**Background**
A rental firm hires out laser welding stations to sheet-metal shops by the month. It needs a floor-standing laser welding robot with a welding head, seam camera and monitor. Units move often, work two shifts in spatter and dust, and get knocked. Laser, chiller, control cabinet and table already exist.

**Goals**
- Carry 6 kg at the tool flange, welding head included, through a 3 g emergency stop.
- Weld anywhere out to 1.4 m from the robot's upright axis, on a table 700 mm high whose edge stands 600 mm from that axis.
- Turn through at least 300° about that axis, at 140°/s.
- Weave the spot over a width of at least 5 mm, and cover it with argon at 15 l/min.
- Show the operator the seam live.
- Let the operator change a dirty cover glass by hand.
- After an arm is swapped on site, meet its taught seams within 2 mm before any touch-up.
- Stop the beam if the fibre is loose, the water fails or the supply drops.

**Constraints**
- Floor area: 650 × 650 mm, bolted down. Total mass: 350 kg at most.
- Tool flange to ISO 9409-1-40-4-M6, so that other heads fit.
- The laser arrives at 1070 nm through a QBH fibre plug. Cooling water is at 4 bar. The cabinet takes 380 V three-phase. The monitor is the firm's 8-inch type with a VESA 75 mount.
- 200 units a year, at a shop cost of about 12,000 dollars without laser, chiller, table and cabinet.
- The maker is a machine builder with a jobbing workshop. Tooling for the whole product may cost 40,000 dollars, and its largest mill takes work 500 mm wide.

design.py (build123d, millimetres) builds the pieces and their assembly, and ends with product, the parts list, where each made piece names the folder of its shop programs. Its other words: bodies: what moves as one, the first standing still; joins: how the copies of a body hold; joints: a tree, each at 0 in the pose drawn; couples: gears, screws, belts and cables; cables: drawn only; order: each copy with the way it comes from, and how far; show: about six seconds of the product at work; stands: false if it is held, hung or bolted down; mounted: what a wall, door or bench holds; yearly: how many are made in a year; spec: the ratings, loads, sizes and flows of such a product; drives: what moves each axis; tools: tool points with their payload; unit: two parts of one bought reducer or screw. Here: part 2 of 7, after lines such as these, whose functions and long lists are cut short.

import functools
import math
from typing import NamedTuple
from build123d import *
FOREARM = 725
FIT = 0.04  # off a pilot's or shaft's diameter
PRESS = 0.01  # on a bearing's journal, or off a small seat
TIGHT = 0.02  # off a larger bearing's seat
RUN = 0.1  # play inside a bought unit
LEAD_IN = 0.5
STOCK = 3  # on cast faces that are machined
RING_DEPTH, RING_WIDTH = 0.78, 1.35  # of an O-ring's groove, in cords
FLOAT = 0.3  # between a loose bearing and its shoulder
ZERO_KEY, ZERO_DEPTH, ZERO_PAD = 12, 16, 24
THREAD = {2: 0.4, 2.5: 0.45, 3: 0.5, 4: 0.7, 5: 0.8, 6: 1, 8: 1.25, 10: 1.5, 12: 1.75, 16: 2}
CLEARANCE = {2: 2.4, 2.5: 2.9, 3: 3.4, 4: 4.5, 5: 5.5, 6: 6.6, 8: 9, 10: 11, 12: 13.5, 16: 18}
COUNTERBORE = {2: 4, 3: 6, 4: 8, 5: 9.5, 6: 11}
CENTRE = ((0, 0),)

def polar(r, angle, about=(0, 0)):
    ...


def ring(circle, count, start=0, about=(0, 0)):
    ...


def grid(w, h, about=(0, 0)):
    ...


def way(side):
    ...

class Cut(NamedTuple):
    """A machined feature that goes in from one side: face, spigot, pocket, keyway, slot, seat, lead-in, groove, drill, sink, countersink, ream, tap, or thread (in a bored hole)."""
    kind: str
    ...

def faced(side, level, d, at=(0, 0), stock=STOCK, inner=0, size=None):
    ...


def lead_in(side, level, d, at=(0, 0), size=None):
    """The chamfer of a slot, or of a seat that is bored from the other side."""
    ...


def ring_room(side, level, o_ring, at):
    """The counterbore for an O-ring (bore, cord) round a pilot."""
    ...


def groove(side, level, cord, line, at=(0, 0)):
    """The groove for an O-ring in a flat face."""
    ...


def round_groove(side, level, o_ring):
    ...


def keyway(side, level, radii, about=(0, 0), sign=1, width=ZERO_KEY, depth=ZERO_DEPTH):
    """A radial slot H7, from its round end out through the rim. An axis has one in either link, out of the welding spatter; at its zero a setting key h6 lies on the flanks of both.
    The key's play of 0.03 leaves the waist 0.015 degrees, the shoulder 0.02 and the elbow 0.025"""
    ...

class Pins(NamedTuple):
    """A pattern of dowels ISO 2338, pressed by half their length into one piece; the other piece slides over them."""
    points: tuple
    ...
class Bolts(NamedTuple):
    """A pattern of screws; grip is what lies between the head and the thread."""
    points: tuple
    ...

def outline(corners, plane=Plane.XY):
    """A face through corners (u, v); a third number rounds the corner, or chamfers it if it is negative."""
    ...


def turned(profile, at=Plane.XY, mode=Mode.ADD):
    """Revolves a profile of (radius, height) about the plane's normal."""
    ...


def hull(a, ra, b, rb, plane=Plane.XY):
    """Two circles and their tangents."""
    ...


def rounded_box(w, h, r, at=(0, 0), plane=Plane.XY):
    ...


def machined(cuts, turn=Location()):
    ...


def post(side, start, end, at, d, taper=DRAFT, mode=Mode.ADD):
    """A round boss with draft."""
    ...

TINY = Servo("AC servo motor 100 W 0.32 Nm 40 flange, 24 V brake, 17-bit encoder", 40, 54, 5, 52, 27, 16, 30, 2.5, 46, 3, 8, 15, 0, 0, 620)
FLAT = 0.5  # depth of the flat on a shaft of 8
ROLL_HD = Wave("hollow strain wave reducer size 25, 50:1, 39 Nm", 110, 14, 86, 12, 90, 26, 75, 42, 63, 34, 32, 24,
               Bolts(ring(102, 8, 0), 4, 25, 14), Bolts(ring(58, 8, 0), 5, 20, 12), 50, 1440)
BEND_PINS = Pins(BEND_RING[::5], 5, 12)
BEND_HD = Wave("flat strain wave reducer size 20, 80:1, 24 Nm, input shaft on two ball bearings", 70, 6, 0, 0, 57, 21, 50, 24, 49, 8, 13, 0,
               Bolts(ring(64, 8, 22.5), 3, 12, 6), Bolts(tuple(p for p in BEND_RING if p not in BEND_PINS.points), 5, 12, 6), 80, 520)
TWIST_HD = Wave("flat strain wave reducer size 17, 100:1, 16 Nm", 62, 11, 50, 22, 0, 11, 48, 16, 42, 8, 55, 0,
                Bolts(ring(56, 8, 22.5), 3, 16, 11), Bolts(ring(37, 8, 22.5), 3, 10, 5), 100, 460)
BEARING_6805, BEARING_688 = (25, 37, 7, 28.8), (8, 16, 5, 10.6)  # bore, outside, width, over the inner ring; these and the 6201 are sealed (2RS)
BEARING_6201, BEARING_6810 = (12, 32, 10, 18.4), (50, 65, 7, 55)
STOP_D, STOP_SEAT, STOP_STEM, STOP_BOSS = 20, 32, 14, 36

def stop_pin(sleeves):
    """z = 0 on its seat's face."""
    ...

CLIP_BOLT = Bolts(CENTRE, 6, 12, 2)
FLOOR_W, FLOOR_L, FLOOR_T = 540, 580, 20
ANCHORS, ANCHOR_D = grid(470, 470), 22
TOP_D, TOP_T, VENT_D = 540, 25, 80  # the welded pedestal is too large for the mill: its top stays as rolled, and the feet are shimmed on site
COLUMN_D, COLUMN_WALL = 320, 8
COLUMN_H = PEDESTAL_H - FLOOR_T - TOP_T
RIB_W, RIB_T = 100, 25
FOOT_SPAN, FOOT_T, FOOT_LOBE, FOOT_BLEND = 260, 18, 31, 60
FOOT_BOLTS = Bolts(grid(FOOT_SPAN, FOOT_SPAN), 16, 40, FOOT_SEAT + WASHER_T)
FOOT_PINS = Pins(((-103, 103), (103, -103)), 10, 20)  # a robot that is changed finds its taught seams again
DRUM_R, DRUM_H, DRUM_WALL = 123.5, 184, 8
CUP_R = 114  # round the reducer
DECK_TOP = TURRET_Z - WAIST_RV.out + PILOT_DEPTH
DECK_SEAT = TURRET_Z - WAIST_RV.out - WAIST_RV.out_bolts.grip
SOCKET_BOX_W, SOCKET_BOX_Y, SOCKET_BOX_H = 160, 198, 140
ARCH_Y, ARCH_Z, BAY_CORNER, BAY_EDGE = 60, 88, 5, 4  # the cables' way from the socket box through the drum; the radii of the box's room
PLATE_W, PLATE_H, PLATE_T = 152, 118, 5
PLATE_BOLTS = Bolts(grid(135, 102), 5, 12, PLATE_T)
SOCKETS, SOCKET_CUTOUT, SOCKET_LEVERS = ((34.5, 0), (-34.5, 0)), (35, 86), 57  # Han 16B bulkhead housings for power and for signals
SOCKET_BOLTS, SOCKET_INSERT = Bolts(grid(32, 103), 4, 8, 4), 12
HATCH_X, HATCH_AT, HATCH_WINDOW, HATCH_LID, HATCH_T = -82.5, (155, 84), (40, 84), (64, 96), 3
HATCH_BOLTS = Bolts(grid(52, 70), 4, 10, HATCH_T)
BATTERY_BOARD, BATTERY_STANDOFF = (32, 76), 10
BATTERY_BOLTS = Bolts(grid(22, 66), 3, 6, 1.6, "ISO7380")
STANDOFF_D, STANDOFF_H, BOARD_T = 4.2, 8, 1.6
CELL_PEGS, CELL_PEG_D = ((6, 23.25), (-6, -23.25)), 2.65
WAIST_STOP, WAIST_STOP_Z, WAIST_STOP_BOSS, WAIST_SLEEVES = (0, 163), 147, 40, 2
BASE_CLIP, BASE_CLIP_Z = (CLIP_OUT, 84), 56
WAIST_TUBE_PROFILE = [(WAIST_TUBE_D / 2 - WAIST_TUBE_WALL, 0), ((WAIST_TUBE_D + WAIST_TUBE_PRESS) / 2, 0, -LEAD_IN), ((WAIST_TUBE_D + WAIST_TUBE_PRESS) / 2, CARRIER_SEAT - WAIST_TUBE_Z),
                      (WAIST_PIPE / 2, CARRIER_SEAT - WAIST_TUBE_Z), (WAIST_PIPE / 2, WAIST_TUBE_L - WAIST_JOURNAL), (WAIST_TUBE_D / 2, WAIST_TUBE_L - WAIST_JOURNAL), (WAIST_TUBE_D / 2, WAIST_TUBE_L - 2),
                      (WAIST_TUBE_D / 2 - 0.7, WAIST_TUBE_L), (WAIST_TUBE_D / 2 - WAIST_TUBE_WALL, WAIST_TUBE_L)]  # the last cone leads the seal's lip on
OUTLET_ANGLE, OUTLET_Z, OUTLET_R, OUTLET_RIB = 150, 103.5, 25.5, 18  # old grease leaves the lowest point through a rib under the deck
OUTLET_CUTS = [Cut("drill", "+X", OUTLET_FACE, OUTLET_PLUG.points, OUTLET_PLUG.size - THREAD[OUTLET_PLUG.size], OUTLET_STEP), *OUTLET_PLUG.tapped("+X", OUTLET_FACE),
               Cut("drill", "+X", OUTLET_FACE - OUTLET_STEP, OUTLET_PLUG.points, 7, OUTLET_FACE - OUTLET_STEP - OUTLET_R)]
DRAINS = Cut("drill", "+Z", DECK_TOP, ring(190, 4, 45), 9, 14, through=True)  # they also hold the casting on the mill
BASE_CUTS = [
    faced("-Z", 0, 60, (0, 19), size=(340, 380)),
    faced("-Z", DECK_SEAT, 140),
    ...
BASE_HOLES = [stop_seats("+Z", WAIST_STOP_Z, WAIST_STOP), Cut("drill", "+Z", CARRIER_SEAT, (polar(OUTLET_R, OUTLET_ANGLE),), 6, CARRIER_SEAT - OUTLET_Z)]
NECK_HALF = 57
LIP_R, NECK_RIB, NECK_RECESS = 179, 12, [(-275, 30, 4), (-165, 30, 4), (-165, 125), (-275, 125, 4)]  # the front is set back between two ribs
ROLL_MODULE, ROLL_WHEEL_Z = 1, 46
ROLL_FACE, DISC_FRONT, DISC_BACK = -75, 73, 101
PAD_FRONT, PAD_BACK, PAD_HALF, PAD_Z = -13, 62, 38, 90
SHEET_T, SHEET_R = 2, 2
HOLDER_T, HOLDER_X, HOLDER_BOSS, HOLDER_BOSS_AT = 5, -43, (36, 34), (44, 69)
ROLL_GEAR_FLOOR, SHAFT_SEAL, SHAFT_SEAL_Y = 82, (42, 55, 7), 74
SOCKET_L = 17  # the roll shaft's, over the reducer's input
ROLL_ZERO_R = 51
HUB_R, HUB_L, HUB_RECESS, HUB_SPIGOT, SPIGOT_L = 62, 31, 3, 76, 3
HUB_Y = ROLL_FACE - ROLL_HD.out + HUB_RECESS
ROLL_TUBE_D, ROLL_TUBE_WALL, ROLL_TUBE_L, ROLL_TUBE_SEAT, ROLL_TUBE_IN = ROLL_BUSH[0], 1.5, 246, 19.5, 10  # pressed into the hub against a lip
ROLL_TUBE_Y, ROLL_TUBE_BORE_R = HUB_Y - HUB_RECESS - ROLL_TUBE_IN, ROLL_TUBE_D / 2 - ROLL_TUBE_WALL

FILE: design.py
HUB = [(ROLL_HD.output / 2, 0, -LEAD_IN), (HUB_R, 0, -1), (HUB_R, HUB_L, -1), (HUB_SPIGOT / 2 - FIT / 2, HUB_L), (HUB_SPIGOT / 2 - FIT / 2, HUB_L + SPIGOT_L, -LEAD_IN),
       (35, HUB_L + SPIGOT_L), (35, HUB_RECESS + ROLL_HD.out_bolts.grip), (ROLL_TUBE_BORE_R, HUB_RECESS + ROLL_HD.out_bolts.grip, -1),
       (ROLL_TUBE_BORE_R, HUB_RECESS + ROLL_TUBE_IN), (ROLL_TUBE_SEAT / 2, HUB_RECESS + ROLL_TUBE_IN), (ROLL_TUBE_SEAT / 2, HUB_RECESS, -LEAD_IN), (ROLL_HD.output / 2, HUB_RECESS)]
TUBE_CIRCLE = 106
TUBE_BOLTS, TUBE_PIN = Bolts(ring(TUBE_CIRCLE, 8, 22.5), 6, 20, 9), Pins(ring(TUBE_CIRCLE, 1, 270), 5, 10)  # a dowel in each flange carries the roll's zero to the fork
HUB_CUTS = [*ROLL_HD.out_bolts.clear("+Z", HUB_RECESS + ROLL_HD.out_bolts.grip), *TUBE_BOLTS.tapped("+Z", HUB_L),
            keyway("-Z", 0, (ROLL_ZERO_R, HUB_R), sign=-1, depth=ZERO_KEY),
            Cut("pocket", "+X", HUB_R, ((15, 9),), 3.4, 4, size=(10, 9))]  # the seat of the axis's label
HUB_HOLES = TUBE_PIN.reamed("+Z", HUB_L)
ROLL_SHAFT_Y = DISC_BACK + BEARING_6805[2] - FLOAT
ROLL_SHAFT_L = ROLL_SHAFT_Y - ROLL_FACE - ROLL_HD.shaft_l + SOCKET_L
ROLL_JOURNAL, ROLL_TEETH, ROLL_LAND = BEARING_6805[2], (9, 21), 38  # the seal's land is wider than the rest, so the key slot passes under the lip
ROLL_KEY = 6
ROLL_SET = Bolts(((0, ROLL_SHAFT_L - SOCKET_L / 2),), 3, 3, 0, "ISO4026")
ROLL_SHAFT = [(10.75, 0, -0.3), (BEARING_6805[0] / 2 + PRESS / 2, 0, -LEAD_IN), (BEARING_6805[0] / 2 + PRESS / 2, ROLL_JOURNAL), (14, ROLL_JOURNAL), (14, ROLL_TEETH[0]),
              (ROLL_MODULE * (ROLL_WHEEL_Z + 2) / 2, ROLL_TEETH[0]), (ROLL_MODULE * (ROLL_WHEEL_Z + 2) / 2, ROLL_TEETH[1]), (SHAFT_SEAL[0] / 2, ROLL_TEETH[1]),
              (SHAFT_SEAL[0] / 2, ROLL_LAND), (20, ROLL_LAND + 3), (20, ROLL_SHAFT_L, -LEAD_IN),
              (ROLL_HD.shaft / 2, ROLL_SHAFT_L, -LEAD_IN), (ROLL_HD.shaft / 2, ROLL_SHAFT_L - SOCKET_L), (10.75, ROLL_SHAFT_L - SOCKET_L)]
ROLL_SHAFT_CUTS = [Cut("pocket", "+Z", ROLL_SHAFT_L, ((19, 0),), 5.4, SOCKET_L - 2, size=(14, ROLL_KEY)),
                   *ROLL_SET.tapped("-Y", -20, 4)]

# ---------------------------------------------------------------- forearm tube: z = 0 on the hub
FORK_BACK = 307  # from the wrist centre
TUBE_Y = HUB_Y - HUB_L
TUBE_L = FOREARM + TUBE_Y - FORK_BACK
TUBE_R, TUBE_BORE_R, BULGE_R, BULGE_T = 36, 30, 50, 12
FORK_SPIGOT = 70
FORK_CIRCLE = 87
FORK_BOLTS, FORK_PIN = Bolts(ring(FORK_CIRCLE, 6), 5, 20, BULGE_T - 1), Pins(ring(FORK_CIRCLE, 1, 270), 4, 10)
TUBE = [(HUB_R - 1, -6), (HUB_R - 1, 7, 6), (TUBE_R + 2, 36, 40), (TUBE_R, 110, 200), (TUBE_R, TUBE_L - BULGE_T - 2, 2), (BULGE_R, TUBE_L - BULGE_T, 2), (BULGE_R, TUBE_L + 9)]
TUBE_ROOM = [(35, -36), (35, 8, 10), (TUBE_BORE_R, 30, 30), (TUBE_BORE_R, TUBE_L + 39)]
BACK_FACE_R, BACK_FACE_W = 37, 6  # the seat of the fork's screws
NOTCH_W, NOTCH_L = 15, 30
NOTCH_OFF, NOTCH_FLOOR = TUBE_BOLTS.points[0][1], TUBE_BOLTS.points[0][0] - 6
TUBE_CUTS = [
    faced("-Z", 0, 2 * HUB_R + 2, stock=6, inner=66),
    Cut("seat", "-Z", 0, CENTRE, HUB_SPIGOT, SPIGOT_L + 1, 70),
    *TUBE_BOLTS.clear("-Z", 0),
    *TUBE_PIN.reamed("-Z", 0),
    Cut("spigot", "+Z", TUBE_L + SPIGOT_L + STOCK, CENTRE, 2 * BULGE_R + 4, SPIGOT_L + STOCK, FORK_SPIGOT - RUN),
    *FORK_BOLTS._replace(grip=BULGE_T + 1).clear("+Z", TUBE_L),
    *FORK_PIN.reamed("+Z", TUBE_L),
    *[Cut("pocket", side, way(side) * HUB_R, tuple((s * NOTCH_OFF, TUBE_BOLTS.grip + NOTCH_L / 2) for s in (-1, 1)), 5.4, HUB_R - NOTCH_FLOOR, size=(NOTCH_W, NOTCH_L))
      for side in ("+X", "-X", "+Y", "-Y")],
]

# ---------------------------------------------------------------- fork: origin at the wrist centre, y to the rear
CHEEK_R, CHEEK_IN, CHEEK_OUT, CHEEK_L = 41, 35, 46, 138
FORK_HALF, FORK_TOP, FORK_CORNER = 44, 42, 9
THROAT_Y, THROAT_R = 72.5, 24
FORK_BLEND = (162, 218)  # from box to neck
BULGE = [(TUBE_R, FORK_BLEND[1]), (TUBE_R, 254, 16), (BULGE_R, 276, 22), (BULGE_R, FORK_BACK + 6)]
ROOM_HALF, ROOM_TOP = 39.5, 33
BEND_SEAT = 42
BELT_PITCH, PULLEY_Z, BELT_W, BELT_T = 3, 24, 6, 1.5
BEND_BELT, TWIST_BELT = 273, 360
BEND_MOTOR_Y, TWIST_MOTOR_Y = ((belt - BELT_PITCH * PULLEY_Z) / 2 for belt in (BEND_BELT, TWIST_BELT))
PULLEY_R, PULLEY_W, PULLEY_X = 11.08, 11, 50
MOTOR_PLATE, MOTOR_PLATE_T, TENSION = 46, 3, 1
TINY_BOLTS = TINY.bolts(8)
MOTOR_PLATE_BOLTS = Bolts(((0, -27), (0, 27)), 4, 10, MOTOR_PLATE_T)
COVER_T, COVER_EDGE, COVER_WALL, COVER_FLOOR = 18, 6, 3, 2.5
COVER_BOLTS = Bolts(grid(51, 72, (99.5, 0)), 4, 10, 4.5)
NAME_R, NAME_T = 30.5, 1
NAME_BOLTS = Bolts(((-24, -4), (139, 24)), 2.5, 4, NAME_T, "ISO7380")
LID_AT, LID_SIZE, LID_T, LID_Z = (0, 128), (54, 72), 3, 43
LID_BOLTS = Bolts(grid(42, 60), 4, 10, LID_T, "ISO7380")
LID_WINDOW, LID_WINDOW_R = (40, 56), 8
VALVE_AT, VALVE_BODY = (0, 14), (26, 30, 26)
VALVE_BOLTS = Bolts(((-8, 0), (8, 0)), 4, 8, LID_T, "ISO7380")
# Each wrist motor has an in-line plug for phases, earth and brake, and one for its encoder. They are mated outside the window, and go back in with their leads' slack:
# the encoders' to either side, the motors' between them.
MOTOR_PLUG, MOTOR_PLUG_AT, ENCODER_PLUG, ENCODER_PLUG_AT, PLUG_LATCH = (13.8, 34, 9.6), (9, LID_AT[1], 31), (12.9, 25, 8.3), (28, 149, 25.2), 3
FORK_CLIP, FORK_CLIP_X = (284, 0), -47  # it holds the process lines' sleeve
BEND_ZERO_AT = (24, 33)  # on the wrist body; at the bend's zero one setting pin goes through the right cheek, under its cover, into this hole
MOTOR_WINDOW = (TWIST_MOTOR_Y - BEND_MOTOR_Y + TINY.side + 3, TINY.side + 2)  # in both cheeks: each motor goes in through one and ends in the other
MOTORS_Y, LEAD_NOTCH, LEAD_OFF = (BEND_MOTOR_Y + TWIST_MOTOR_Y) / 2, (32, 26), 11  # the flying leads go in with their motor
FORK_CUTS = [
    *[cut for side, motor in (("+X", BEND_MOTOR_Y), ("-X", TWIST_MOTOR_Y)) for s in [way(side)] for cut in (
        faced(side, s * CHEEK_OUT, 2 * CHEEK_R, (CHEEK_L / 2, 0), 4, size=(CHEEK_L + 2 * CHEEK_R + 6, 2 * CHEEK_R + 6)),
        Cut("pocket", side, s * CHEEK_OUT, CENTRE, BEND_HD.flange + 0.5, CHEEK_OUT - BEND_SEAT),
        Cut("pocket", side, s * BEND_SEAT, CENTRE, BEND_HD.front - 0.6, BEND_SEAT - CHEEK_IN, through=True),
        *BEND_HD.case_bolts.tapped(side, s * BEND_SEAT, BEND_SEAT - CHEEK_IN),
        Cut("pocket", side, s * CHEEK_OUT, ((MOTORS_Y, 0),), 11, 8, size=MOTOR_WINDOW, through=True),
        Cut("pocket", side, s * CHEEK_OUT, ((MOTORS_Y, LEAD_NOTCH[1] / 2),), 11, 8, size=LEAD_NOTCH, through=True),
        *MOTOR_PLATE_BOLTS.about(motor, 0).tapped(side, s * CHEEK_OUT, 8),
        *COVER_BOLTS.tapped(side, s * CHEEK_OUT))],
    lead_in("+X", BEND_SEAT, BEND_HD.front),
    Cut("ream", "+X", CHEEK_OUT, ((BEND_ZERO_AT[1], -BEND_ZERO_AT[0]),), BEND_PINS.d, CHEEK_OUT - CHEEK_IN + 1, through=True),
    faced("-X", FORK_CLIP_X, 22, FORK_CLIP, 4, size=(24, 48)),
    *CLIP_BOLT.about(*FORK_CLIP).tapped("-X", FORK_CLIP_X, -FORK_CLIP_X - TUBE_BORE_R + 1),
    Cut("seat", "-X", -BEND_SEAT, CENTRE, BEND_HD.front, 2 * BEND_SEAT, BEND_HD.front - 0.6, through=True),
    faced("+Z", LID_Z, 12, LID_AT, size=(LID_SIZE[0] + 10, LID_SIZE[1] + 10)),
    *LID_BOLTS.about(*LID_AT).tapped("+Z", LID_Z, LID_Z - ROOM_TOP),
    faced("+Y", FORK_BACK, 2 * BULGE_R + 4, stock=6, inner=2 * TUBE_BORE_R - 4),
    Cut("seat", "+Y", FORK_BACK, CENTRE, FORK_SPIGOT, SPIGOT_L + 1, 2 * TUBE_BORE_R),
    *FORK_BOLTS.tapped("+Y", FORK_BACK),
    *FORK_PIN.reamed("+Y", FORK_BACK),
]
COVER_CUTS = [  # x = 0 on the cheek
    Cut("pocket", "+X", COVER_T, tuple((y, z * 1.125) for y, z in COVER_BOLTS.points), 9.8, COVER_T - COVER_BOLTS.grip, size=(10, 19)),
    *COVER_BOLTS.clear("+X", COVER_BOLTS.grip),
    *NAME_BOLTS.tapped("+X", COVER_T, COVER_FLOOR),
]

# ---------------------------------------------------------------- wrist body: origin at the wrist centre, flange toward -z
WRIST_HALF, WRIST_DEEP, WRIST_CORNER, WRIST_TOP, WRIST_BOTTOM = 33, 76, 8, 40, -56
WRIST_NECK_R = 32.5
TWIST_SEAT = -66
FLANGE_D, FLANGE_T = 50, 10  # ISO 9409-1-40-4-M6
FLANGE_RECESS, FLANGE_RECESS_L, DOWEL_D, DOWEL_AT = 25, 5, 6, (0, 20)
TOOL_BOLTS = Bolts(ring(40, 4, 45), 6, 50, 42)
BEND_FACE = BEND_SEAT + BEND_HD.flange_t - BEND_HD.out
SLEEVE_SEAT, SLEEVE_PILOT, SLEEVE_FLANGE = -28, 42, 56
SLEEVE_BOLTS = Bolts(ring(50, 4, 45), 3, 10, 5)
WRIST_LID, WRIST_LID_CORNER, WRIST_LID_T = (64, 74), 8, 8
WRIST_LID_BOLTS = Bolts(grid(46, 50), 3, 8, 2)
MITRE_Z, MITRE_MODULE, MITRE_FACE, MITRE_BACK, MITRE_HUB = 25, 1, 5, 24, 18
MITRE_SCREW_Z = 20
TWIST_BEARING_Z = -36  # it carries the wave generator's shaft close behind the mitre gear
# The mitre gears run in grease, shut in by the sealed bearings and by O-rings under sleeve and lid
MITRE_ROOM, WRIST_LID_RING, SLEEVE_RING = 34, (38, 1.5), (SLEEVE_PILOT, 1)
SLEEVE_RING_H = RING_DEPTH * SLEEVE_RING[1]
WRIST_PLUGS = Bolts(((0, 28), (0, -21)), 5, 6, 0, "ISO4026")
TWIST_KEY = 4  # the twist's setting key is stepped, from the neck down to the flange
WRIST_CUTS = [
    keyway("-Z", TWIST_SEAT, (27, WRIST_NECK_R), sign=-1, width=TWIST_KEY, depth=9),
    Cut("seat", "-Z", TWIST_SEAT, CENTRE, TWIST_HD.rear, TWIST_HD.back + 1),
    *TWIST_HD.case_bolts.tapped("-Z", TWIST_SEAT),
    Cut("seat", "-Z", TWIST_SEAT + TWIST_HD.back + 1, CENTRE, BEARING_6201[1] + TIGHT, TWIST_BEARING_Z + BEARING_6201[2] + FLOAT - TWIST_SEAT - TWIST_HD.back - 1),
    Cut("pocket", "-Z", TWIST_BEARING_Z + BEARING_6201[2], CENTRE, 29, 13, through=True),
    Cut("pocket", "+Z", WRIST_TOP, CENTRE, MITRE_ROOM, 54, through=True),
    round_groove("+Z", WRIST_TOP, WRIST_LID_RING),
    *WRIST_LID_BOLTS.tapped("+Z", WRIST_TOP),
    Cut("pocket", "+X", WRIST_HALF, CENTRE, BEND_HD.front + 2, WRIST_HALF - BEND_FACE - 2),
    Cut("seat", "+X", BEND_FACE + 2, CENTRE, BEND_HD.output, 2),
    *BEND_HD.out_bolts.clear("+X", BEND_FACE),
    Cut("ream", "+X", BEND_FACE, BEND_PINS.points, BEND_PINS.d - TIGHT, BEND_HD.out_bolts.grip, through=True),
    Cut("ream", "+X", WRIST_HALF, (BEND_ZERO_AT,), BEND_PINS.d, 6),
    Cut("pocket", "-X", -WRIST_HALF, CENTRE, SLEEVE_FLANGE + 1, WRIST_HALF + SLEEVE_SEAT),
    ring_room("-X", SLEEVE_SEAT, SLEEVE_RING, (0, 0)),
    Cut("seat", "-X", SLEEVE_SEAT + SLEEVE_RING_H, CENTRE, SLEEVE_PILOT, BEND_FACE - BEND_HD.out_bolts.grip - SLEEVE_SEAT - SLEEVE_RING_H),
    *SLEEVE_BOLTS.tapped("-X", SLEEVE_SEAT),
]
WRIST_HOLES = [Cut("drill", "+Y", WRIST_DEEP / 2, WRIST_PLUGS.points, WRIST_PLUGS.size - THREAD[WRIST_PLUGS.size], 25, through=True), *WRIST_PLUGS.tapped("+Y", WRIST_DEEP / 2)]
WRIST_LID_CUTS = WRIST_LID_BOLTS.clear("+Z", WRIST_LID_T, WRIST_LID_T - WRIST_LID_BOLTS.grip)

TOOL_FLANGE = [(6, 0, -LEAD_IN), (FLANGE_D / 2 - FIT / 2, 0, -LEAD_IN), (FLANGE_D / 2 - FIT / 2, FLANGE_T, -LEAD_IN), (FLANGE_RECESS / 2, FLANGE_T, -LEAD_IN),
               (FLANGE_RECESS / 2, FLANGE_T - FLANGE_RECESS_L), (6, FLANGE_T - FLANGE_RECESS_L)]
FLANGE_CUTS = [*TWIST_HD.out_bolts.clear("+Z", FLANGE_T, FLANGE_T - TWIST_HD.out_bolts.grip), *TOOL_BOLTS.tapped("+Z", FLANGE_T, FLANGE_T),
               Cut("ream", "+Z", FLANGE_T, (DOWEL_AT,), DOWEL_D, FLANGE_T, through=True),
               keyway("+Z", FLANGE_T, (20, FLANGE_D / 2), sign=-1, width=TWIST_KEY, depth=FLANGE_T)._replace(through=True)]
# Bevel sleeve, cross shaft and support cap: z is the distance from the wrist centre
SLEEVE_END = BEND_SEAT + BEND_HD.flange_t - 2
SUPPORT_Z = SLEEVE_END - BEARING_6805[2]
SLEEVE_BORE_R, SUPPORT_BORE_R = (BEARING_688[1] - PRESS) / 2, (BEARING_6805[1] - TIGHT) / 2
SLEEVE = [(SLEEVE_BORE_R, MITRE_BACK, -0.3), (SLEEVE_PILOT / 2 - FIT / 2, MITRE_BACK, -LEAD_IN), (SLEEVE_PILOT / 2 - FIT / 2, -SLEEVE_SEAT), (SLEEVE_FLANGE / 2, -SLEEVE_SEAT),
          (SLEEVE_FLANGE / 2, SLEEVE_BOLTS.grip - SLEEVE_SEAT, -LEAD_IN), (14, SLEEVE_BOLTS.grip - SLEEVE_SEAT), (14, SUPPORT_Z - FLOAT), (BEARING_6805[0] / 2 + PRESS / 2, SUPPORT_Z - FLOAT),
          (BEARING_6805[0] / 2 + PRESS / 2, SLEEVE_END, -LEAD_IN), (SLEEVE_BORE_R, SLEEVE_END, -0.3), (SLEEVE_BORE_R, SLEEVE_END - BEARING_688[2]),
          (7, SLEEVE_END - BEARING_688[2]), (7, MITRE_BACK + BEARING_688[2]), (SLEEVE_BORE_R, MITRE_BACK + BEARING_688[2])]
SLEEVE_CUTS = SLEEVE_BOLTS.clear("+Z", SLEEVE_BOLTS.grip - SLEEVE_SEAT)
CROSS_R, CROSS_START, CROSS_END = BEARING_688[0] / 2 - 0.01, 11, PULLEY_X + PULLEY_W
CROSS_SHAFT = [(0, CROSS_START), (CROSS_R, CROSS_START, -LEAD_IN), (CROSS_R, SLEEVE_END), (5, SLEEVE_END), (5, PULLEY_X), (CROSS_R, PULLEY_X), (CROSS_R, CROSS_END, -LEAD_IN), (0, CROSS_END)]
CROSS_CUTS = [Cut("pocket", "+X", 4, ((0, z),), 5.4, FLAT, size=(14, 6)) for z in (MITRE_SCREW_Z, PULLEY_X + PULLEY_W / 2)]
SUPPORT_PILOT_R = BEND_HD.front / 2 - RUN  # the cap lines itself up on the sleeve before its screws are tightened
SUPPORT_CAP = [(SUPPORT_BORE_R, SUPPORT_Z - 1, -LEAD_IN), (SUPPORT_PILOT_R, SUPPORT_Z - 1, -LEAD_IN), (SUPPORT_PILOT_R, BEND_SEAT), (BEND_HD.flange / 2, BEND_SEAT),
               (BEND_HD.flange / 2, SLEEVE_END + 2, -LEAD_IN), (16.5, SLEEVE_END + 2), (16.5, SLEEVE_END), (SUPPORT_BORE_R, SLEEVE_END)]
SUPPORT_CUTS = BEND_HD.case_bolts.clear("+Z", SLEEVE_END + 2)

# ---------------------------------------------------------------- elbow box and monitor, in the housing's frame
BOX_HALF, BOX_TOP, BOX_BACK, BOX_SLOPE, BOX_RIDGE = 42, 182, 102, 48, -2
BOX_RELIEF = SHEET_R + 2 * SHEET_T
BOX_SKIRT = PAD_Z + SHEET_T + 0.3
BOX_FOOT = BOX_RIDGE + (BOX_TOP - BOX_SKIRT - 3) / math.tan(math.radians(BOX_SLOPE))
BOX_GLAND = (-6, 163)
BOX_OUTLETS = ((32, 113), (22, 134))  # from the harness, and to the monitor
BOX_TAB = 18  # half the width of the tabs by which lid and floor are screwed together
BOX_LID_BOLTS = Bolts(((-9, 93), (9, 93)), 5, 8, SHEET_T, "ISO7380")
CLINCH_HOLE, CLINCH_D = 6.4, 8.7
PANEL_THREAD, PANEL_PITCH, PLUG_HOLE = 12, 1.5, 12.5
LID_RUN = SHEET_T / 2 + 0.3
BOX_LID = [(PAD_FRONT, BOX_TOP + LID_RUN), (BOX_RIDGE + 0.6, BOX_TOP + LID_RUN),
           (BOX_RIDGE + 0.6 + (BOX_TOP + LID_RUN - PAD_Z - 1.5 * SHEET_T) / math.tan(math.radians(BOX_SLOPE)), PAD_Z + 1.5 * SHEET_T), (BOX_BACK, PAD_Z + 1.5 * SHEET_T)]
LID_RELIEF = 3  # before the bend of its tab
MONITOR_AT, MONITOR_SIZE, MONITOR_FRONT, MONITOR_T, SCREEN = (-168, 116), (205, 158), -10, 28, (172, 120)
MONITOR_TAB = [(-66, 2), (-58, -10), (-57, -20), (-54, -20), (-53, -10), (-44, 2)]  # under the case's lower edge
HOLDER_NECK, HOLDER_LEG, HOLDER_PLATE, HOLDER_R = (46, 102), 58, 96, 7.5
HOLDER_Y = MONITOR_FRONT + MONITOR_T
VESA_BOLTS = Bolts(grid(75, 75), 4, 12, HOLDER_T)  # VESA 75

# ---------------------------------------------------------------- welding head: origin on the tool flange's face
BRACKET_R, BRACKET_FOOT, BRACKET_FOOT_T = 26, 84, 14
ADAPTER_Y, ADAPTER_T, ADAPTER_W, ADAPTER_BOTTOM = -47, 10, 110, -82
ADAPTER_BOLTS = Bolts(((-33, -25), (33, -25)), 6, 16, 4)
HEAD_LEFT, HEAD_RIGHT, HEAD_FRONT, HEAD_TOP, HEAD_BOTTOM = -135, 15, -153, 28, -76
BACK_T, HEAD_DECK, HEAD_WALL, SIDE_WALL, COOLED_WALL, HEAD_EDGE, HEAD_CHAMFER = 8, 12, 13, 7, 14, 1, 0.8
BACK_Y = ADAPTER_Y - ADAPTER_T
HEAD_BACK = BACK_Y - BACK_T
HEAD_MIDDLE = ((HEAD_LEFT + HEAD_RIGHT) / 2, (HEAD_TOP + HEAD_BOTTOM) / 2)
HEAD_BOLTS = Bolts(((-47, 12), (-47, -58), (-6, -58)), 5, 16, ADAPTER_T)
BACK_BOLTS = Bolts(tuple((x, z) for x in (-126, -72, -8) for z in (HEAD_TOP - 5, HEAD_BOTTOM + 5)), 4, 12, 3.5)
# Dowels carry the flange's place through to the mirrors
ADAPTER_PINS, HEAD_PINS, BACK_PINS = Pins(((-33, -10), (33, -10)), 4, 10), Pins(((-47, -44), (6, 8)), 4, 10), Pins(((-99, HEAD_TOP - 5), (-40, HEAD_BOTTOM + 5)), 4, 10)
CHAMBER, CHAMBER_R = (HEAD_RIGHT - HEAD_LEFT - SIDE_WALL - COOLED_WALL, HEAD_TOP - HEAD_BOTTOM - 2 * HEAD_DECK), 11
CHAMBER_AT, CHAMBER_LAND = (HEAD_LEFT + SIDE_WALL + CHAMBER[0] / 2, HEAD_MIDDLE[1]), 2.4
BACK_GROOVE = groove("+Y", HEAD_BACK, 1.5, lambda out: rounded_box(*(v + 2 * (CHAMBER_LAND + out) for v in CHAMBER), CHAMBER_R + CHAMBER_LAND + out), CHAMBER_AT)
BEAM_Y, BEAM_Z, COLLIMATOR_X, FOCUS_X = -108, -26, -63, -15
FOCUS = 100  # the lens's focal length puts the spot in the shield gas, 12 mm under the nozzle's mouth
BEAM_BORE = 24  # for a beam of 15
OPTICS_W, OPTICS_D, OPTICS_H = 50, 46, 50
OPTICS_BOLTS = Bolts(grid(42, 21, (0, 1.5)), 3, 40, 35)
LENS_D, LENS_T, LENS_RING = 30, 5, (27, 1.5)  # the O-ring presses the lens onto its shoulder and seals the block to the box
LENS_Z = RING_DEPTH * LENS_RING[1]
GLASS_D, GLASS_T, GLASS_Z = 27.9, 4.1, -1.3
GLASS_SEAL, GLASS_SEAL_T, GLASS_LIP = 30, 2.4, 0.3  # pressed into the drawer, where it holds the glass; its lip is drawn that far into the block
OPTICS_SOCKET, OPTICS_SOCKET_L, OPTICS_PITCH = 32, 7, 1
DRAWER_Z, DRAWER_SLOT, DRAWER_CORNER, DRAWER_L, DRAWER_PLATE, DRAWER_T = 27, (36, 12), 5.2, 39.5, (50, 16), 4
DRAWER_KEY, DRAWER_KEY_X = 4.5, 12  # a nose on one side of the tongue: upside down, the drawer stands that far out and its screws don't reach
THUMB_BOLTS, THUMB_TIP = Bolts(((-21.5, DRAWER_Z), (21.5, DRAWER_Z)), 3, 12, DRAWER_T), 4  # captive behind a thread in the drawer, they are also its handles
PORT_AT, PORT_D, PORT_L = (3, 37), 5, 4  # M5 for push-in fittings of 6 mm
OPTICS_SET = Bolts(((0, OPTICS_H - OPTICS_SOCKET_L / 2),), 3, 8, 0, "ISO4026")
DIMPLE = Cut("drill", "+Y", OPTICS_SOCKET / 2, ((0, -OPTICS_SOCKET_L / 2),), 3.2, 0.7)  # the set screw stands in it
BLOCK_CUTS = [  # z = 0 on the head box
    Cut("seat", "-Z", 0, CENTRE, LENS_D + 0.05, LENS_Z + LENS_T),
    Cut("pocket", "-Z", LENS_T, CENTRE, BEAM_BORE, DRAWER_Z - LENS_T, through=True),
    *OPTICS_BOLTS._replace(grip=OPTICS_BOLTS.grip / 2).clear("-Z", 0),
    Cut("pocket", "+Z", OPTICS_H, CENTRE, BEAM_BORE, OPTICS_H - DRAWER_Z, through=True),
    Cut("sink", "+Z", OPTICS_H, OPTICS_BOLTS.points, COUNTERBORE[3], OPTICS_H - OPTICS_BOLTS.grip),
    *OPTICS_BOLTS._replace(grip=OPTICS_BOLTS.grip / 2).clear("+Z", OPTICS_BOLTS.grip),
    Cut("pocket", "-Y", -OPTICS_D / 2, ((0, DRAWER_Z),), 2 * DRAWER_CORNER, DRAWER_L + FLOAT, size=DRAWER_SLOT),
    Cut("pocket", "-Y", -OPTICS_D / 2, ((DRAWER_KEY_X, DRAWER_Z),), 2 * DRAWER_CORNER, DRAWER_L + DRAWER_KEY + FLOAT, size=(DRAWER_SLOT[1], DRAWER_SLOT[1])),
    lead_in("-Y", -OPTICS_D / 2, 2 * DRAWER_CORNER, (0, DRAWER_Z), DRAWER_SLOT),
    *THUMB_BOLTS.tapped("-Y", -OPTICS_D / 2),
    Cut("drill", "-Y", -OPTICS_D / 2, THUMB_BOLTS.points, CLEARANCE[3], THUMB_TIP),
    Cut("tap", "-X", -OPTICS_W / 2, (PORT_AT,), PORT_D, (OPTICS_W - BEAM_BORE) / 2 + 4, through=True),
]
OPTICS_CUTS = [*BLOCK_CUTS, Cut("seat", "+Z", OPTICS_H, CENTRE, OPTICS_SOCKET, OPTICS_SOCKET_L, BEAM_BORE), *OPTICS_SET.tapped("+Y", OPTICS_D / 2, (OPTICS_D - OPTICS_SOCKET) / 2 + 1)]
BARREL_THREAD_L = OPTICS_SOCKET_L + 1.5 * OPTICS_PITCH  # the barrel carries the fibre, so it is screwed home on its shoulder
COLLIMATOR_BLOCK_CUTS = [*BLOCK_CUTS, Cut("seat", "+Z", OPTICS_H, CENTRE, OPTICS_SOCKET - OPTICS_PITCH, BARREL_THREAD_L + 1.6 * OPTICS_PITCH, BEAM_BORE),
                         Cut("thread", "+Z", OPTICS_H, CENTRE, OPTICS_SOCKET, BARREL_THREAD_L, fine=OPTICS_PITCH)]
TONGUE = (DRAWER_SLOT[0] - 0.2, DRAWER_SLOT[1] - 0.2)
DRAWER_CUTS = [  # origin on the beam, the lens toward -z
    *THUMB_BOLTS.about(0, -DRAWER_Z).tapped("-Y", -OPTICS_D / 2 - DRAWER_T, DRAWER_T),
    Cut("drill", "-Y", -OPTICS_D / 2 - DRAWER_T, ((-8, 0),), 4, 1),
    Cut("seat", "-Z", -TONGUE[1] / 2, CENTRE, GLASS_SEAL, TONGUE[1] / 2 - GLASS_Z - GLASS_T + 0.2),
    Cut("pocket", "-Z", -TONGUE[1] / 2, CENTRE, GLASS_D + 0.2, TONGUE[1] / 2 - GLASS_Z),
    Cut("pocket", "-Z", -GLASS_Z, CENTRE, BEAM_BORE, TONGUE[1] / 2 + GLASS_Z, through=True),
]
BARREL_D, BARREL_H, QBH_THREAD, QBH_PITCH, QBH_L, QBH_THREAD_L = 36, 56, 30, 1.5, 8, 12
SPIGOT_END, BARREL_RELIEF, BARREL_RELIEF_D = 0.3 - OPTICS_SOCKET_L, 1.6, 30.5
COLLIMATOR = [(BEAM_BORE / 2, SPIGOT_END, -LEAD_IN), (OPTICS_SOCKET / 2, SPIGOT_END, -LEAD_IN), (OPTICS_SOCKET / 2, 0), (BARREL_D / 2, 0),
              (BARREL_D / 2, BARREL_H, -LEAD_IN), (QBH_THREAD / 2, BARREL_H), (QBH_THREAD / 2, BARREL_H - QBH_THREAD_L), (QBH_THREAD / 2 - QBH_PITCH / 2, BARREL_H - QBH_THREAD_L),
              (QBH_THREAD / 2 - QBH_PITCH / 2, BARREL_H - 16), (BEAM_BORE / 2, BARREL_H - 16)]
COLLIMATOR_CUTS = [Cut("drill", "+Y", BARREL_D / 2, ((0, 36),), 2, (BARREL_D - BEAM_BORE) / 2, through=True),  # the purge air leaves here
                   Cut("drill", "-Y", -BARREL_D / 2, ((0, 7),), 4, 3)]  # for a hook spanner
RECEIVER_D, RECEIVER_H, FIBRE_PLUG_D, FIBRE_PLUG_H = 40, 26, 21, 84
JACKET, JACKET_FLAT, JACKET_PORTS = (3.5, 5.5), 10, ((-45, 9), (135, 52))  # the plug's water jacket: radii
COLUMN_W, COLUMN_TALL, COLUMN_CAP, COLUMN_BORE, CAMERA_NOSE = 36, 56, 11, 16, 18
COLUMN_BOLTS = Bolts(ring(27, 4), 3, 16, 11)
COLUMN_SET = Bolts(((0, COLUMN_CAP - 4),), 3, 12, 0, "ISO4026")
CAP_BOLTS = Bolts(((-12.5, -12.5), (12.5, 12.5)), 3, 12, 7)
COLUMN_NOTCH = (14, 9)
FILTER_D, FILTER_T, FILTER_RING = 20, 2, (17, 1.5)  # it keeps the laser's light from the camera, and dust from the mirrors
FILTER_Z = RING_DEPTH * FILTER_RING[1]
COLUMN_CUTS = [
    Cut("seat", "-Z", 0, CENTRE, FILTER_D + 0.1, FILTER_Z + FILTER_T),
    Cut("drill", "-Z", 0, CENTRE, COLUMN_BORE, COLUMN_TALL, through=True),
    *COLUMN_BOLTS.clear("-Z", 0),
    Cut("sink", "+Z", COLUMN_TALL, COLUMN_BOLTS.points, COUNTERBORE[3], COLUMN_TALL - COLUMN_BOLTS.grip - COLUMN_NOTCH[1] + 1),
    *CAP_BOLTS.tapped("+Z", COLUMN_TALL),
    *[Cut("pocket", side, way(side) * COLUMN_W / 2, ((0, COLUMN_BOLTS.grip + COLUMN_NOTCH[1] / 2),), 5.4, 8, size=COLUMN_NOTCH) for side in ("+X", "-X", "+Y", "-Y")],
]
CAP_CUTS = [Cut("seat", "+Z", COLUMN_CAP, CENTRE, CAMERA_NOSE, 8), Cut("drill", "+Z", COLUMN_CAP, CENTRE, COLUMN_BORE, COLUMN_CAP, through=True),
            *CAP_BOLTS.clear("+Z", COLUMN_CAP, COLUMN_CAP - CAP_BOLTS.grip)]
COLUMN_SET_CUTS = COLUMN_SET.tapped("-Y", -COLUMN_W / 2 * math.sqrt(2) + 2, 15)  # through the cap's front corner
CAMERA_W, CAMERA_H = 42, 46
NOZZLE_D, NOZZLE_H = 44, 24
CONE_D, CONE_L, NOZZLE_MOUTH, MOUTH_L, MOUTH_WALL, MOUTH_EDGE = 30, 18, 14, 2, 1.5, 0.3  # the cone behind the lamp leads the shield gas down to the weld
NOZZLE_TIP = NOZZLE_H + CONE_L
NOZZLE = [(BEAM_BORE / 2, SPIGOT_END, -LEAD_IN), (OPTICS_SOCKET / 2 - FIT / 2, SPIGOT_END, -LEAD_IN), (OPTICS_SOCKET / 2 - FIT / 2, 0), (NOZZLE_D / 2, 0),
          (NOZZLE_D / 2, NOZZLE_H, -1.5), (CONE_D / 2, NOZZLE_H), (NOZZLE_MOUTH / 2 + MOUTH_WALL, NOZZLE_TIP, -MOUTH_EDGE),
          (NOZZLE_MOUTH / 2, NOZZLE_TIP, -MOUTH_EDGE), (NOZZLE_MOUTH / 2, NOZZLE_TIP - MOUTH_L), (BEAM_BORE / 2, NOZZLE_H - 3.5)]
NOZZLE_FLAT, NOZZLE_PORT_Z = 20, 17
LAMP_BOLT = Bolts(((0, NOZZLE_PORT_Z),), 4, 10, 3)
NOZZLE_CUTS = [
    *[faced(side, -NOZZLE_FLAT, 11, (0, NOZZLE_H / 2), 2, size=(30, NOZZLE_H + 12)) for side in ("-X", "-Y")],
    Cut("tap", "-X", -NOZZLE_FLAT, ((0, NOZZLE_PORT_Z),), PORT_D, 9, through=True),
    *LAMP_BOLT.tapped("-Y", -NOZZLE_FLAT, 9),
    DIMPLE,
]
# Each scanner seats on its collar and is clocked by a flat, and each mount stands on two dowels. That leaves the spot within 0.5 mm, which is trimmed at the keypad.
SCANNER_D, SCANNER_BODY, SCANNER_COLLAR, SCANNER_COLLAR_D, MIRROR = 15, (21, 42.5), 26, 17, (24, 30, 1.5)
FIRST_AT, SECOND_PIVOT = polar(-MIRROR[2] / 2, 45, (COLLIMATOR_X, BEAM_Z)), polar(MIRROR[2] / 2, 45, (FOCUS_X, BEAM_Z))  # the mirrors' faces lie on the beam's corners
FIRST_MOUNT, FIRST_CORNER, SECOND_MOUNT = (24, HEAD_BACK - BEAM_Y - SCANNER_COLLAR, 24), 3, (22, 16, 54)
FIRST_BOLTS, FIRST_PINS = Bolts(((-8.5, 8.5), (8.5, -8.5)), 3, 10, 4), Pins(((-8.5, -8.5), (8.5, 8.5)), 3, 8)
SECOND_BOLTS, SECOND_PINS = Bolts(((-6, 3.5), (6, -3.5)), 3, 10, 4), Pins(((-7, -4.5), (7, 4.5)), 3, 8)
FIRST_SET = Bolts(((0, -11),), 3, 4, 0, "ISO4026")
SECOND_SET = Bolts(CENTRE, 3, 4, 0, "ISO4026")
SECOND_AT = polar(SCANNER_COLLAR + SECOND_MOUNT[1] / 2, 135, SECOND_PIVOT)
FIRST_CUTS = [  # y = 0 on the back plate
    Cut("seat", "+Y", 0, CENTRE, SCANNER_D, FIRST_MOUNT[1], through=True),
    *FIRST_BOLTS.tapped("+Y", 0),
    *FIRST_PINS.reamed("+Y", 0),
    *FIRST_SET.tapped("-Z", -FIRST_MOUNT[2] / 2, (FIRST_MOUNT[2] - SCANNER_D) / 2 + 1),
]
SECOND_CUTS = [  # y = 0 on the back plate, the scanner along z
    Cut("seat", "+Z", SECOND_MOUNT[1] / 2, ((0, BEAM_Y - HEAD_BACK),), SCANNER_D, SECOND_MOUNT[1], through=True),
    *SECOND_BOLTS.tapped("+Y", 0),
    *SECOND_PINS.reamed("+Y", 0),
    *SECOND_SET.tapped("-Y", -SECOND_MOUNT[2], 5),
]
DRIVER_AT, DRIVER_SIZE, DRIVER_PILLAR = (-105, -24), (42, 66), 8
# A black sheet parts the beam from the boards, their leads and the keypad's window
SHIELD_T, SHIELD_X, SHIELD_Y, SHIELD_PLAY, SHIELD_HOLE, SHIELD_HOLE_D = 1, -80.5, -124.5, 0.3, (-74, -3), 6
SHIELD = [(HEAD_LEFT + SIDE_WALL + SHIELD_PLAY, HEAD_BACK - SHIELD_T / 2), (SHIELD_X, HEAD_BACK - SHIELD_T / 2), (SHIELD_X, SHIELD_Y), (HEAD_RIGHT - COOLED_WALL - SHIELD_PLAY, SHIELD_Y)]
DRIVER_SINK = 4
DRIVER_BOLTS = Bolts(grid(34, 58), 3, 10, BACK_T - DRIVER_SINK + SHIELD_T)
KEYPAD_AT, KEYPAD_W, KEYPAD_T, KEYPAD_R = (-53.5, -17.5), 77, 3, 3
KEY_PITCH, KEY_ROW, KEY_D = 12, -18.5, 7
KEYS = tuple((KEY_PITCH * k, KEY_ROW) for k in range(-2, 3))
# A thin film seals keys and display. Its adhesive spacer leaves it free over the whole row of keys, whose domed caps stand up to it:
# a click of 0.25 takes about 1 N for the film and 1.6 N for the switch.
OVERLAY_T, SPACER_T, KEY_FIELD = 0.125, 0.5, (66, 18)
KEYPAD_DEEP = KEYPAD_T + SPACER_T + OVERLAY_T + 0.1
DISPLAY_AT, DISPLAY = (0, 17), (28, 16)
KEYPAD_BOARD, KEYPAD_BOARD_R, KEYPAD_PLAY = (64, 62), 9, 1
KEYPAD_WINDOW, KEYPAD_WINDOW_R = tuple(v + 2 * KEYPAD_PLAY for v in KEYPAD_BOARD), KEYPAD_BOARD_R + KEYPAD_PLAY
KEYPAD_BOLTS = Bolts(grid(54, 52), 3, 6, BOARD_T, "ISO7380")
# The keypad is the head's service lid: it is plugged outside the box and goes on last, onto an O-ring. Its screws lie under the film, which is renewed when it is opened.
PANEL_BOLTS = Bolts(grid(68, 68), 3, 8, KEYPAD_T, "ISO10642")
KEYPAD_SEAT = HEAD_FRONT + KEYPAD_DEEP
KEYPAD_GROOVE = groove("-Y", KEYPAD_SEAT, 1.5, lambda out: rounded_box(*(v + 2 * (CHAMBER_LAND + out) for v in KEYPAD_WINDOW), KEYPAD_WINDOW_R + CHAMBER_LAND + out), KEYPAD_AT)
WATER_X, WATER_Y, WATER_PORTS = 7, -77, (-13, -52)
WATER_PLUG = Bolts(((WATER_X, WATER_Y),), 8, 8, 0, "ISO4026")
SIDE_PLUGS = Bolts(((-131, 9), (-99, 10), (-98, -29)), 3, 6, 0, "ISO7380")
HEAD_GLAND, PURGE_AT = (-118, -104), (-112, -134)
LAMP_WAY, LAMP_WAY_D = (-50, -133), 5  # for a grommet
HEAD_CUTS = [
    Cut("pocket", "+Y", HEAD_BACK, (CHAMBER_AT,), 2 * CHAMBER_R, HEAD_BACK - HEAD_FRONT - HEAD_WALL, size=CHAMBER),
    BACK_GROOVE,
    *BACK_BOLTS.tapped("+Y", HEAD_BACK),
    *BACK_PINS.reamed("+Y", HEAD_BACK),
    Cut("pocket", "-Y", HEAD_FRONT, (KEYPAD_AT,), 5.4, KEYPAD_DEEP, size=(KEYPAD_W + 0.6, KEYPAD_W + 0.6)),
    Cut("pocket", "-Y", KEYPAD_SEAT, (KEYPAD_AT,), 2 * KEYPAD_WINDOW_R, HEAD_WALL - KEYPAD_DEEP, size=KEYPAD_WINDOW, through=True),
    KEYPAD_GROOVE,
    *PANEL_BOLTS.about(*KEYPAD_AT).tapped("-Y", KEYPAD_SEAT),
    Cut("pocket", "+Z", HEAD_TOP, ((COLLIMATOR_X, BEAM_Y),), BEAM_BORE + 1, HEAD_DECK, through=True),
    Cut("drill", "+Z", HEAD_TOP, ((FOCUS_X, BEAM_Y),), COLUMN_BORE, HEAD_DECK + 4, through=True),
    *OPTICS_BOLTS.about(COLLIMATOR_X, BEAM_Y).tapped("+Z", HEAD_TOP),
    *COLUMN_BOLTS.about(FOCUS_X, BEAM_Y).tapped("+Z", HEAD_TOP),
    Cut("tap", "+Z", HEAD_TOP, (HEAD_GLAND,), PANEL_THREAD, HEAD_DECK, through=True, fine=PANEL_PITCH),
    Cut("tap", "+Z", HEAD_TOP, (PURGE_AT,), PORT_D, HEAD_DECK, through=True),
    Cut("pocket", "-Z", HEAD_BOTTOM, ((FOCUS_X, BEAM_Y),), BEAM_BORE + 1, HEAD_DECK + 7, through=True),
    *OPTICS_BOLTS.about(FOCUS_X, BEAM_Y).tapped("-Z", HEAD_BOTTOM),
    Cut("drill", "-Z", HEAD_BOTTOM, (LAMP_WAY,), LAMP_WAY_D, HEAD_DECK, through=True),
    *WATER_PLUG.tapped("-Z", HEAD_BOTTOM),
    Cut("drill", "-Z", HEAD_BOTTOM, WATER_PLUG.points, WATER_PLUG.size - THREAD[WATER_PLUG.size], 67),
    Cut("tap", "+X", HEAD_RIGHT, tuple((WATER_Y, z) for z in WATER_PORTS), PORT_D, PORT_L + 1, through=True),
    *SIDE_PLUGS.tapped("+X", HEAD_RIGHT),
]


def slanted(pattern, at):
    """A mount's screws or dowels on the back plate, where it stands at 45 degrees."""
    return pattern._replace(points=tuple(polar(z, 135, polar(x, 45, at)) for x, z in pattern.points))


BACK_CUTS = [
    *BACK_BOLTS.clear("+Y", BACK_Y, BACK_T - BACK_BOLTS.grip),
    *HEAD_BOLTS.tapped("-Y", HEAD_BACK, BACK_T),
    *HEAD_PINS.slotted("+Y", BACK_Y),
    *BACK_PINS.slotted("-Y", HEAD_BACK),
    *[cut for bolts, pins, at in ((FIRST_BOLTS, FIRST_PINS, FIRST_AT), (SECOND_BOLTS, SECOND_PINS, SECOND_AT))
      for cut in (*slanted(bolts, at).clear("+Y", BACK_Y, BACK_T - bolts.grip), *slanted(pins, at).slotted("-Y", HEAD_BACK, TIGHT))],
    *DRIVER_BOLTS.about(*DRIVER_AT).clear("+Y", BACK_Y, DRIVER_SINK),
]
ADAPTER_CUTS = [*ADAPTER_BOLTS.clear("-Y", BACK_Y, ADAPTER_T - ADAPTER_BOLTS.grip), *HEAD_BOLTS.clear("-Y", BACK_Y), *HEAD_PINS.reamed("-Y", BACK_Y), *ADAPTER_PINS.slotted("+Y", ADAPTER_Y)]
BRACKET_CUTS = [
    Cut("spigot", "+Z", 4 + STOCK, CENTRE, 130, 4 + STOCK, FLANGE_RECESS - FIT),
    *TOOL_BOLTS.clear("+Z", 0),
    Cut("ream", "+Z", 0, ((DOWEL_AT[0], -DOWEL_AT[1]),), DOWEL_D, 10),
    *ADAPTER_BOLTS.tapped("-Y", ADAPTER_Y, BRACKET_FOOT_T),
    *ADAPTER_PINS.reamed("-Y", ADAPTER_Y),
]


# ================================================================ pedestal
def make_floor_plate():
    with BuildPart() as plate:
        with BuildSketch():
            RectangleRounded(FLOOR_W, FLOOR_L, 5)
            with Locations(*ANCHORS):
                Circle(ANCHOR_D / 2, mode=Mode.SUBTRACT)
        extrude(amount=FLOOR_T)
    return plate.part


def make_pipe(d, wall, length):
    with BuildPart() as pipe:
        with BuildSketch():
            Circle(d / 2)
            Circle(d / 2 - wall, mode=Mode.SUBTRACT)
        extrude(amount=length)
    return pipe.part


def make_pedestal_column():
    return make_pipe(COLUMN_D, COLUMN_WALL, COLUMN_H)


def make_pedestal_rib():
    with BuildPart() as rib:
        with BuildSketch():
            Rectangle(RIB_W, COLUMN_H, align=Align.MIN)
        extrude(amount=RIB_T)
    return rib.part


TOP_CUTS = [*FOOT_BOLTS.tapped("+Z", TOP_T, TOP_T), *FOOT_PINS.reamed("+Z", TOP_T)]


def make_pedestal_top():
    with BuildPart() as top:
        with BuildSketch():
            Circle(TOP_D / 2)
            Circle(VENT_D / 2, mode=Mode.SUBTRACT)
        extrude(amount=TOP_T)
        machined(TOP_CUTS)
    return top.part


# ================================================================ base
@functools.cache
def base_casting():
    with BuildSketch() as foot:
        Rectangle(FOOT_SPAN - 2, FOOT_SPAN - 2)
        with Locations(*FOOT_BOLTS.points):
            Circle(FOOT_LOBE)
        fillet([v for v in foot.vertices() if abs(max(abs(v.X), abs(v.Y)) - FOOT_SPAN / 2 + 1) < 0.01], FOOT_BLEND)
    with BuildPart() as base:
        extrude(Plane.XY.offset(-STOCK) * foot.sketch, FOOT_T + STOCK, taper=2)
        fillet(base.edges().group_by(Axis.Z)[-1], 4)
        turned([(0, 0), (DRUM_R, 0), (DRUM_R - 3.2, DRUM_H + STOCK), (0, DRUM_H + STOCK)])
        extrude(rounded_box(SOCKET_BOX_W + 4, 110, 8, (0, SOCKET_BOX_Y + 5 - 55), Plane.XY.offset(-STOCK)), SOCKET_BOX_H + STOCK, taper=1)
        extrude(rounded_box(20, HATCH_LID[0] + 10, 4, (HATCH_X + 5.5, HATCH_AT[0]), Plane.XY.offset(-STOCK)), SOCKET_BOX_H - 4, taper=1)
        post("+Z", SOCKET_BOX_H - 2, WAIST_STOP_Z + STOCK, WAIST_STOP, WAIST_STOP_BOSS)
        turned([(0, DECK_TOP), (CUP_R - 1.3, DECK_TOP, 5), (CUP_R, DRUM_H + STOCK), (0, DRUM_H + STOCK)], mode=Mode.SUBTRACT)
    return base.part

@functools.cache
def base_room():
    """Under the deck and behind the sockets, where it follows the drum so that the wall between them is even"""
    half, back = SOCKET_BOX_W / 2 - DRUM_WALL, SOCKET_BOX_Y - 10
    with BuildPart() as bay:
        with BuildSketch(Plane.XY.offset(-STOCK)) as plan:
            add(outline([(-half, ARCH_Y), (half, ARCH_Y), (half, back), (-half, back)]))
            Circle(DRUM_R, mode=Mode.SUBTRACT)
            fillet(plan.vertices().group_by(Axis.Y)[0], BAY_CORNER)
        extrude(amount=SOCKET_BOX_H - DRUM_WALL + STOCK)
        fillet(bay.edges().group_by(Axis.Z)[-1], BAY_EDGE)
    with BuildPart() as room:
        turned([(0, -STOCK), (DRUM_R - DRUM_WALL, -STOCK), (DRUM_R - DRUM_WALL - 2, DECK_TOP - 12, 6), (84, DECK_TOP - 12, 6), (72, DECK_SEAT - STOCK, 6), (0, DECK_SEAT - STOCK)])
        extrude(outline([(ARCH_Y, -STOCK), (back, -STOCK), (back, ARCH_Z), (ARCH_Y, ARCH_Z)], Plane.YZ), half, both=True)
        add(bay.part)
        post("-Z", SOCKET_BOX_H, WAIST_STOP_Z - STOP_SEAT - 10, WAIST_STOP, WAIST_STOP_BOSS - 4, mode=Mode.SUBTRACT)
        extrude(hull(polar(60, OUTLET_ANGLE), OUTLET_RIB / 2, polar(DRUM_R, OUTLET_ANGLE), OUTLET_RIB / 2 + 1, Plane.XY.offset(DECK_TOP)), DECK_SEAT + 0.5 - DECK_TOP, taper=3, mode=Mode.SUBTRACT)
        post("-Z", DECK_TOP, BASE_CLIP_Z - STOCK, BASE_CLIP, 16, mode=Mode.SUBTRACT)
    return room.part


def make_base():
    with BuildPart() as base:
        add(base_casting())
        add(base_room(), mode=Mode.SUBTRACT)
        machined([DRAINS, *BASE_CUTS, *BASE_HOLES])
        machined(OUTLET_CUTS, Rot(0, 0, OUTLET_ANGLE))
    return base.part


SOCKET_PLATE_CUTS = [cut for at in SOCKETS for cut in SOCKET_BOLTS.about(*at).tapped("+Z", PLATE_T, PLATE_T)]


def make_socket_plate():
    with BuildPart() as plate:
        with BuildSketch():
            RectangleRounded(PLATE_W, PLATE_H, 5)
            with Locations(*SOCKETS):
                RectangleRounded(*SOCKET_CUTOUT, 2, mode=Mode.SUBTRACT)
            with Locations(*PLATE_BOLTS.points):
                Circle(CLEARANCE[PLATE_BOLTS.size] / 2, mode=Mode.SUBTRACT)
        extrude(amount=PLATE_T)
        machined(SOCKET_PLATE_CUTS)
    return plate.part


BATTERY_LID_CUTS = [Cut("drill", "+Z", HATCH_T, BATTERY_BOLTS.points, STANDOFF_D, HATCH_T, through=True)]


def make_battery_lid():
    with BuildPart() as lid:
        with BuildSketch():
            RectangleRounded(*HATCH_LID, 5)
            with Locations(*HATCH_BOLTS.points):
                Circle(CLEARANCE[HATCH_BOLTS.size] / 2, mode=Mode.SUBTRACT)
        extrude(amount=HATCH_T)
        machined(BATTERY_LID_CUTS)
    return lid.part


def make_board(size, bolts, pegs=(), corner=0):
    with BuildPart() as board:
        with BuildSketch():
            add(rounded_box(*size, corner))
            with Locations(*bolts.points):
                Circle(1.6, mode=Mode.SUBTRACT)
        extrude(amount=BOARD_T)
        machined([Cut("drill", "+Z", BOARD_T, pegs, CELL_PEG_D, BOARD_T, through=True)])
    return board.part


def make_battery_board():
    return make_board(BATTERY_BOARD, BATTERY_BOLTS, CELL_PEGS)


def make_waist_tube():
    return make_turned(WAIST_TUBE_PROFILE)


def make_waist_stop_pin():
    return make_turned(stop_pin(WAIST_SLEEVES))


def make_stop_pin():
    return make_turned(stop_pin(1))


# ================================================================ turret
def turret_recess():
    with BuildPart() as recess:
        extrude(outline(NECK_RECESS, Plane.YZ), NECK_HALF - NECK_RIB, both=True, taper=1)
    return recess.part
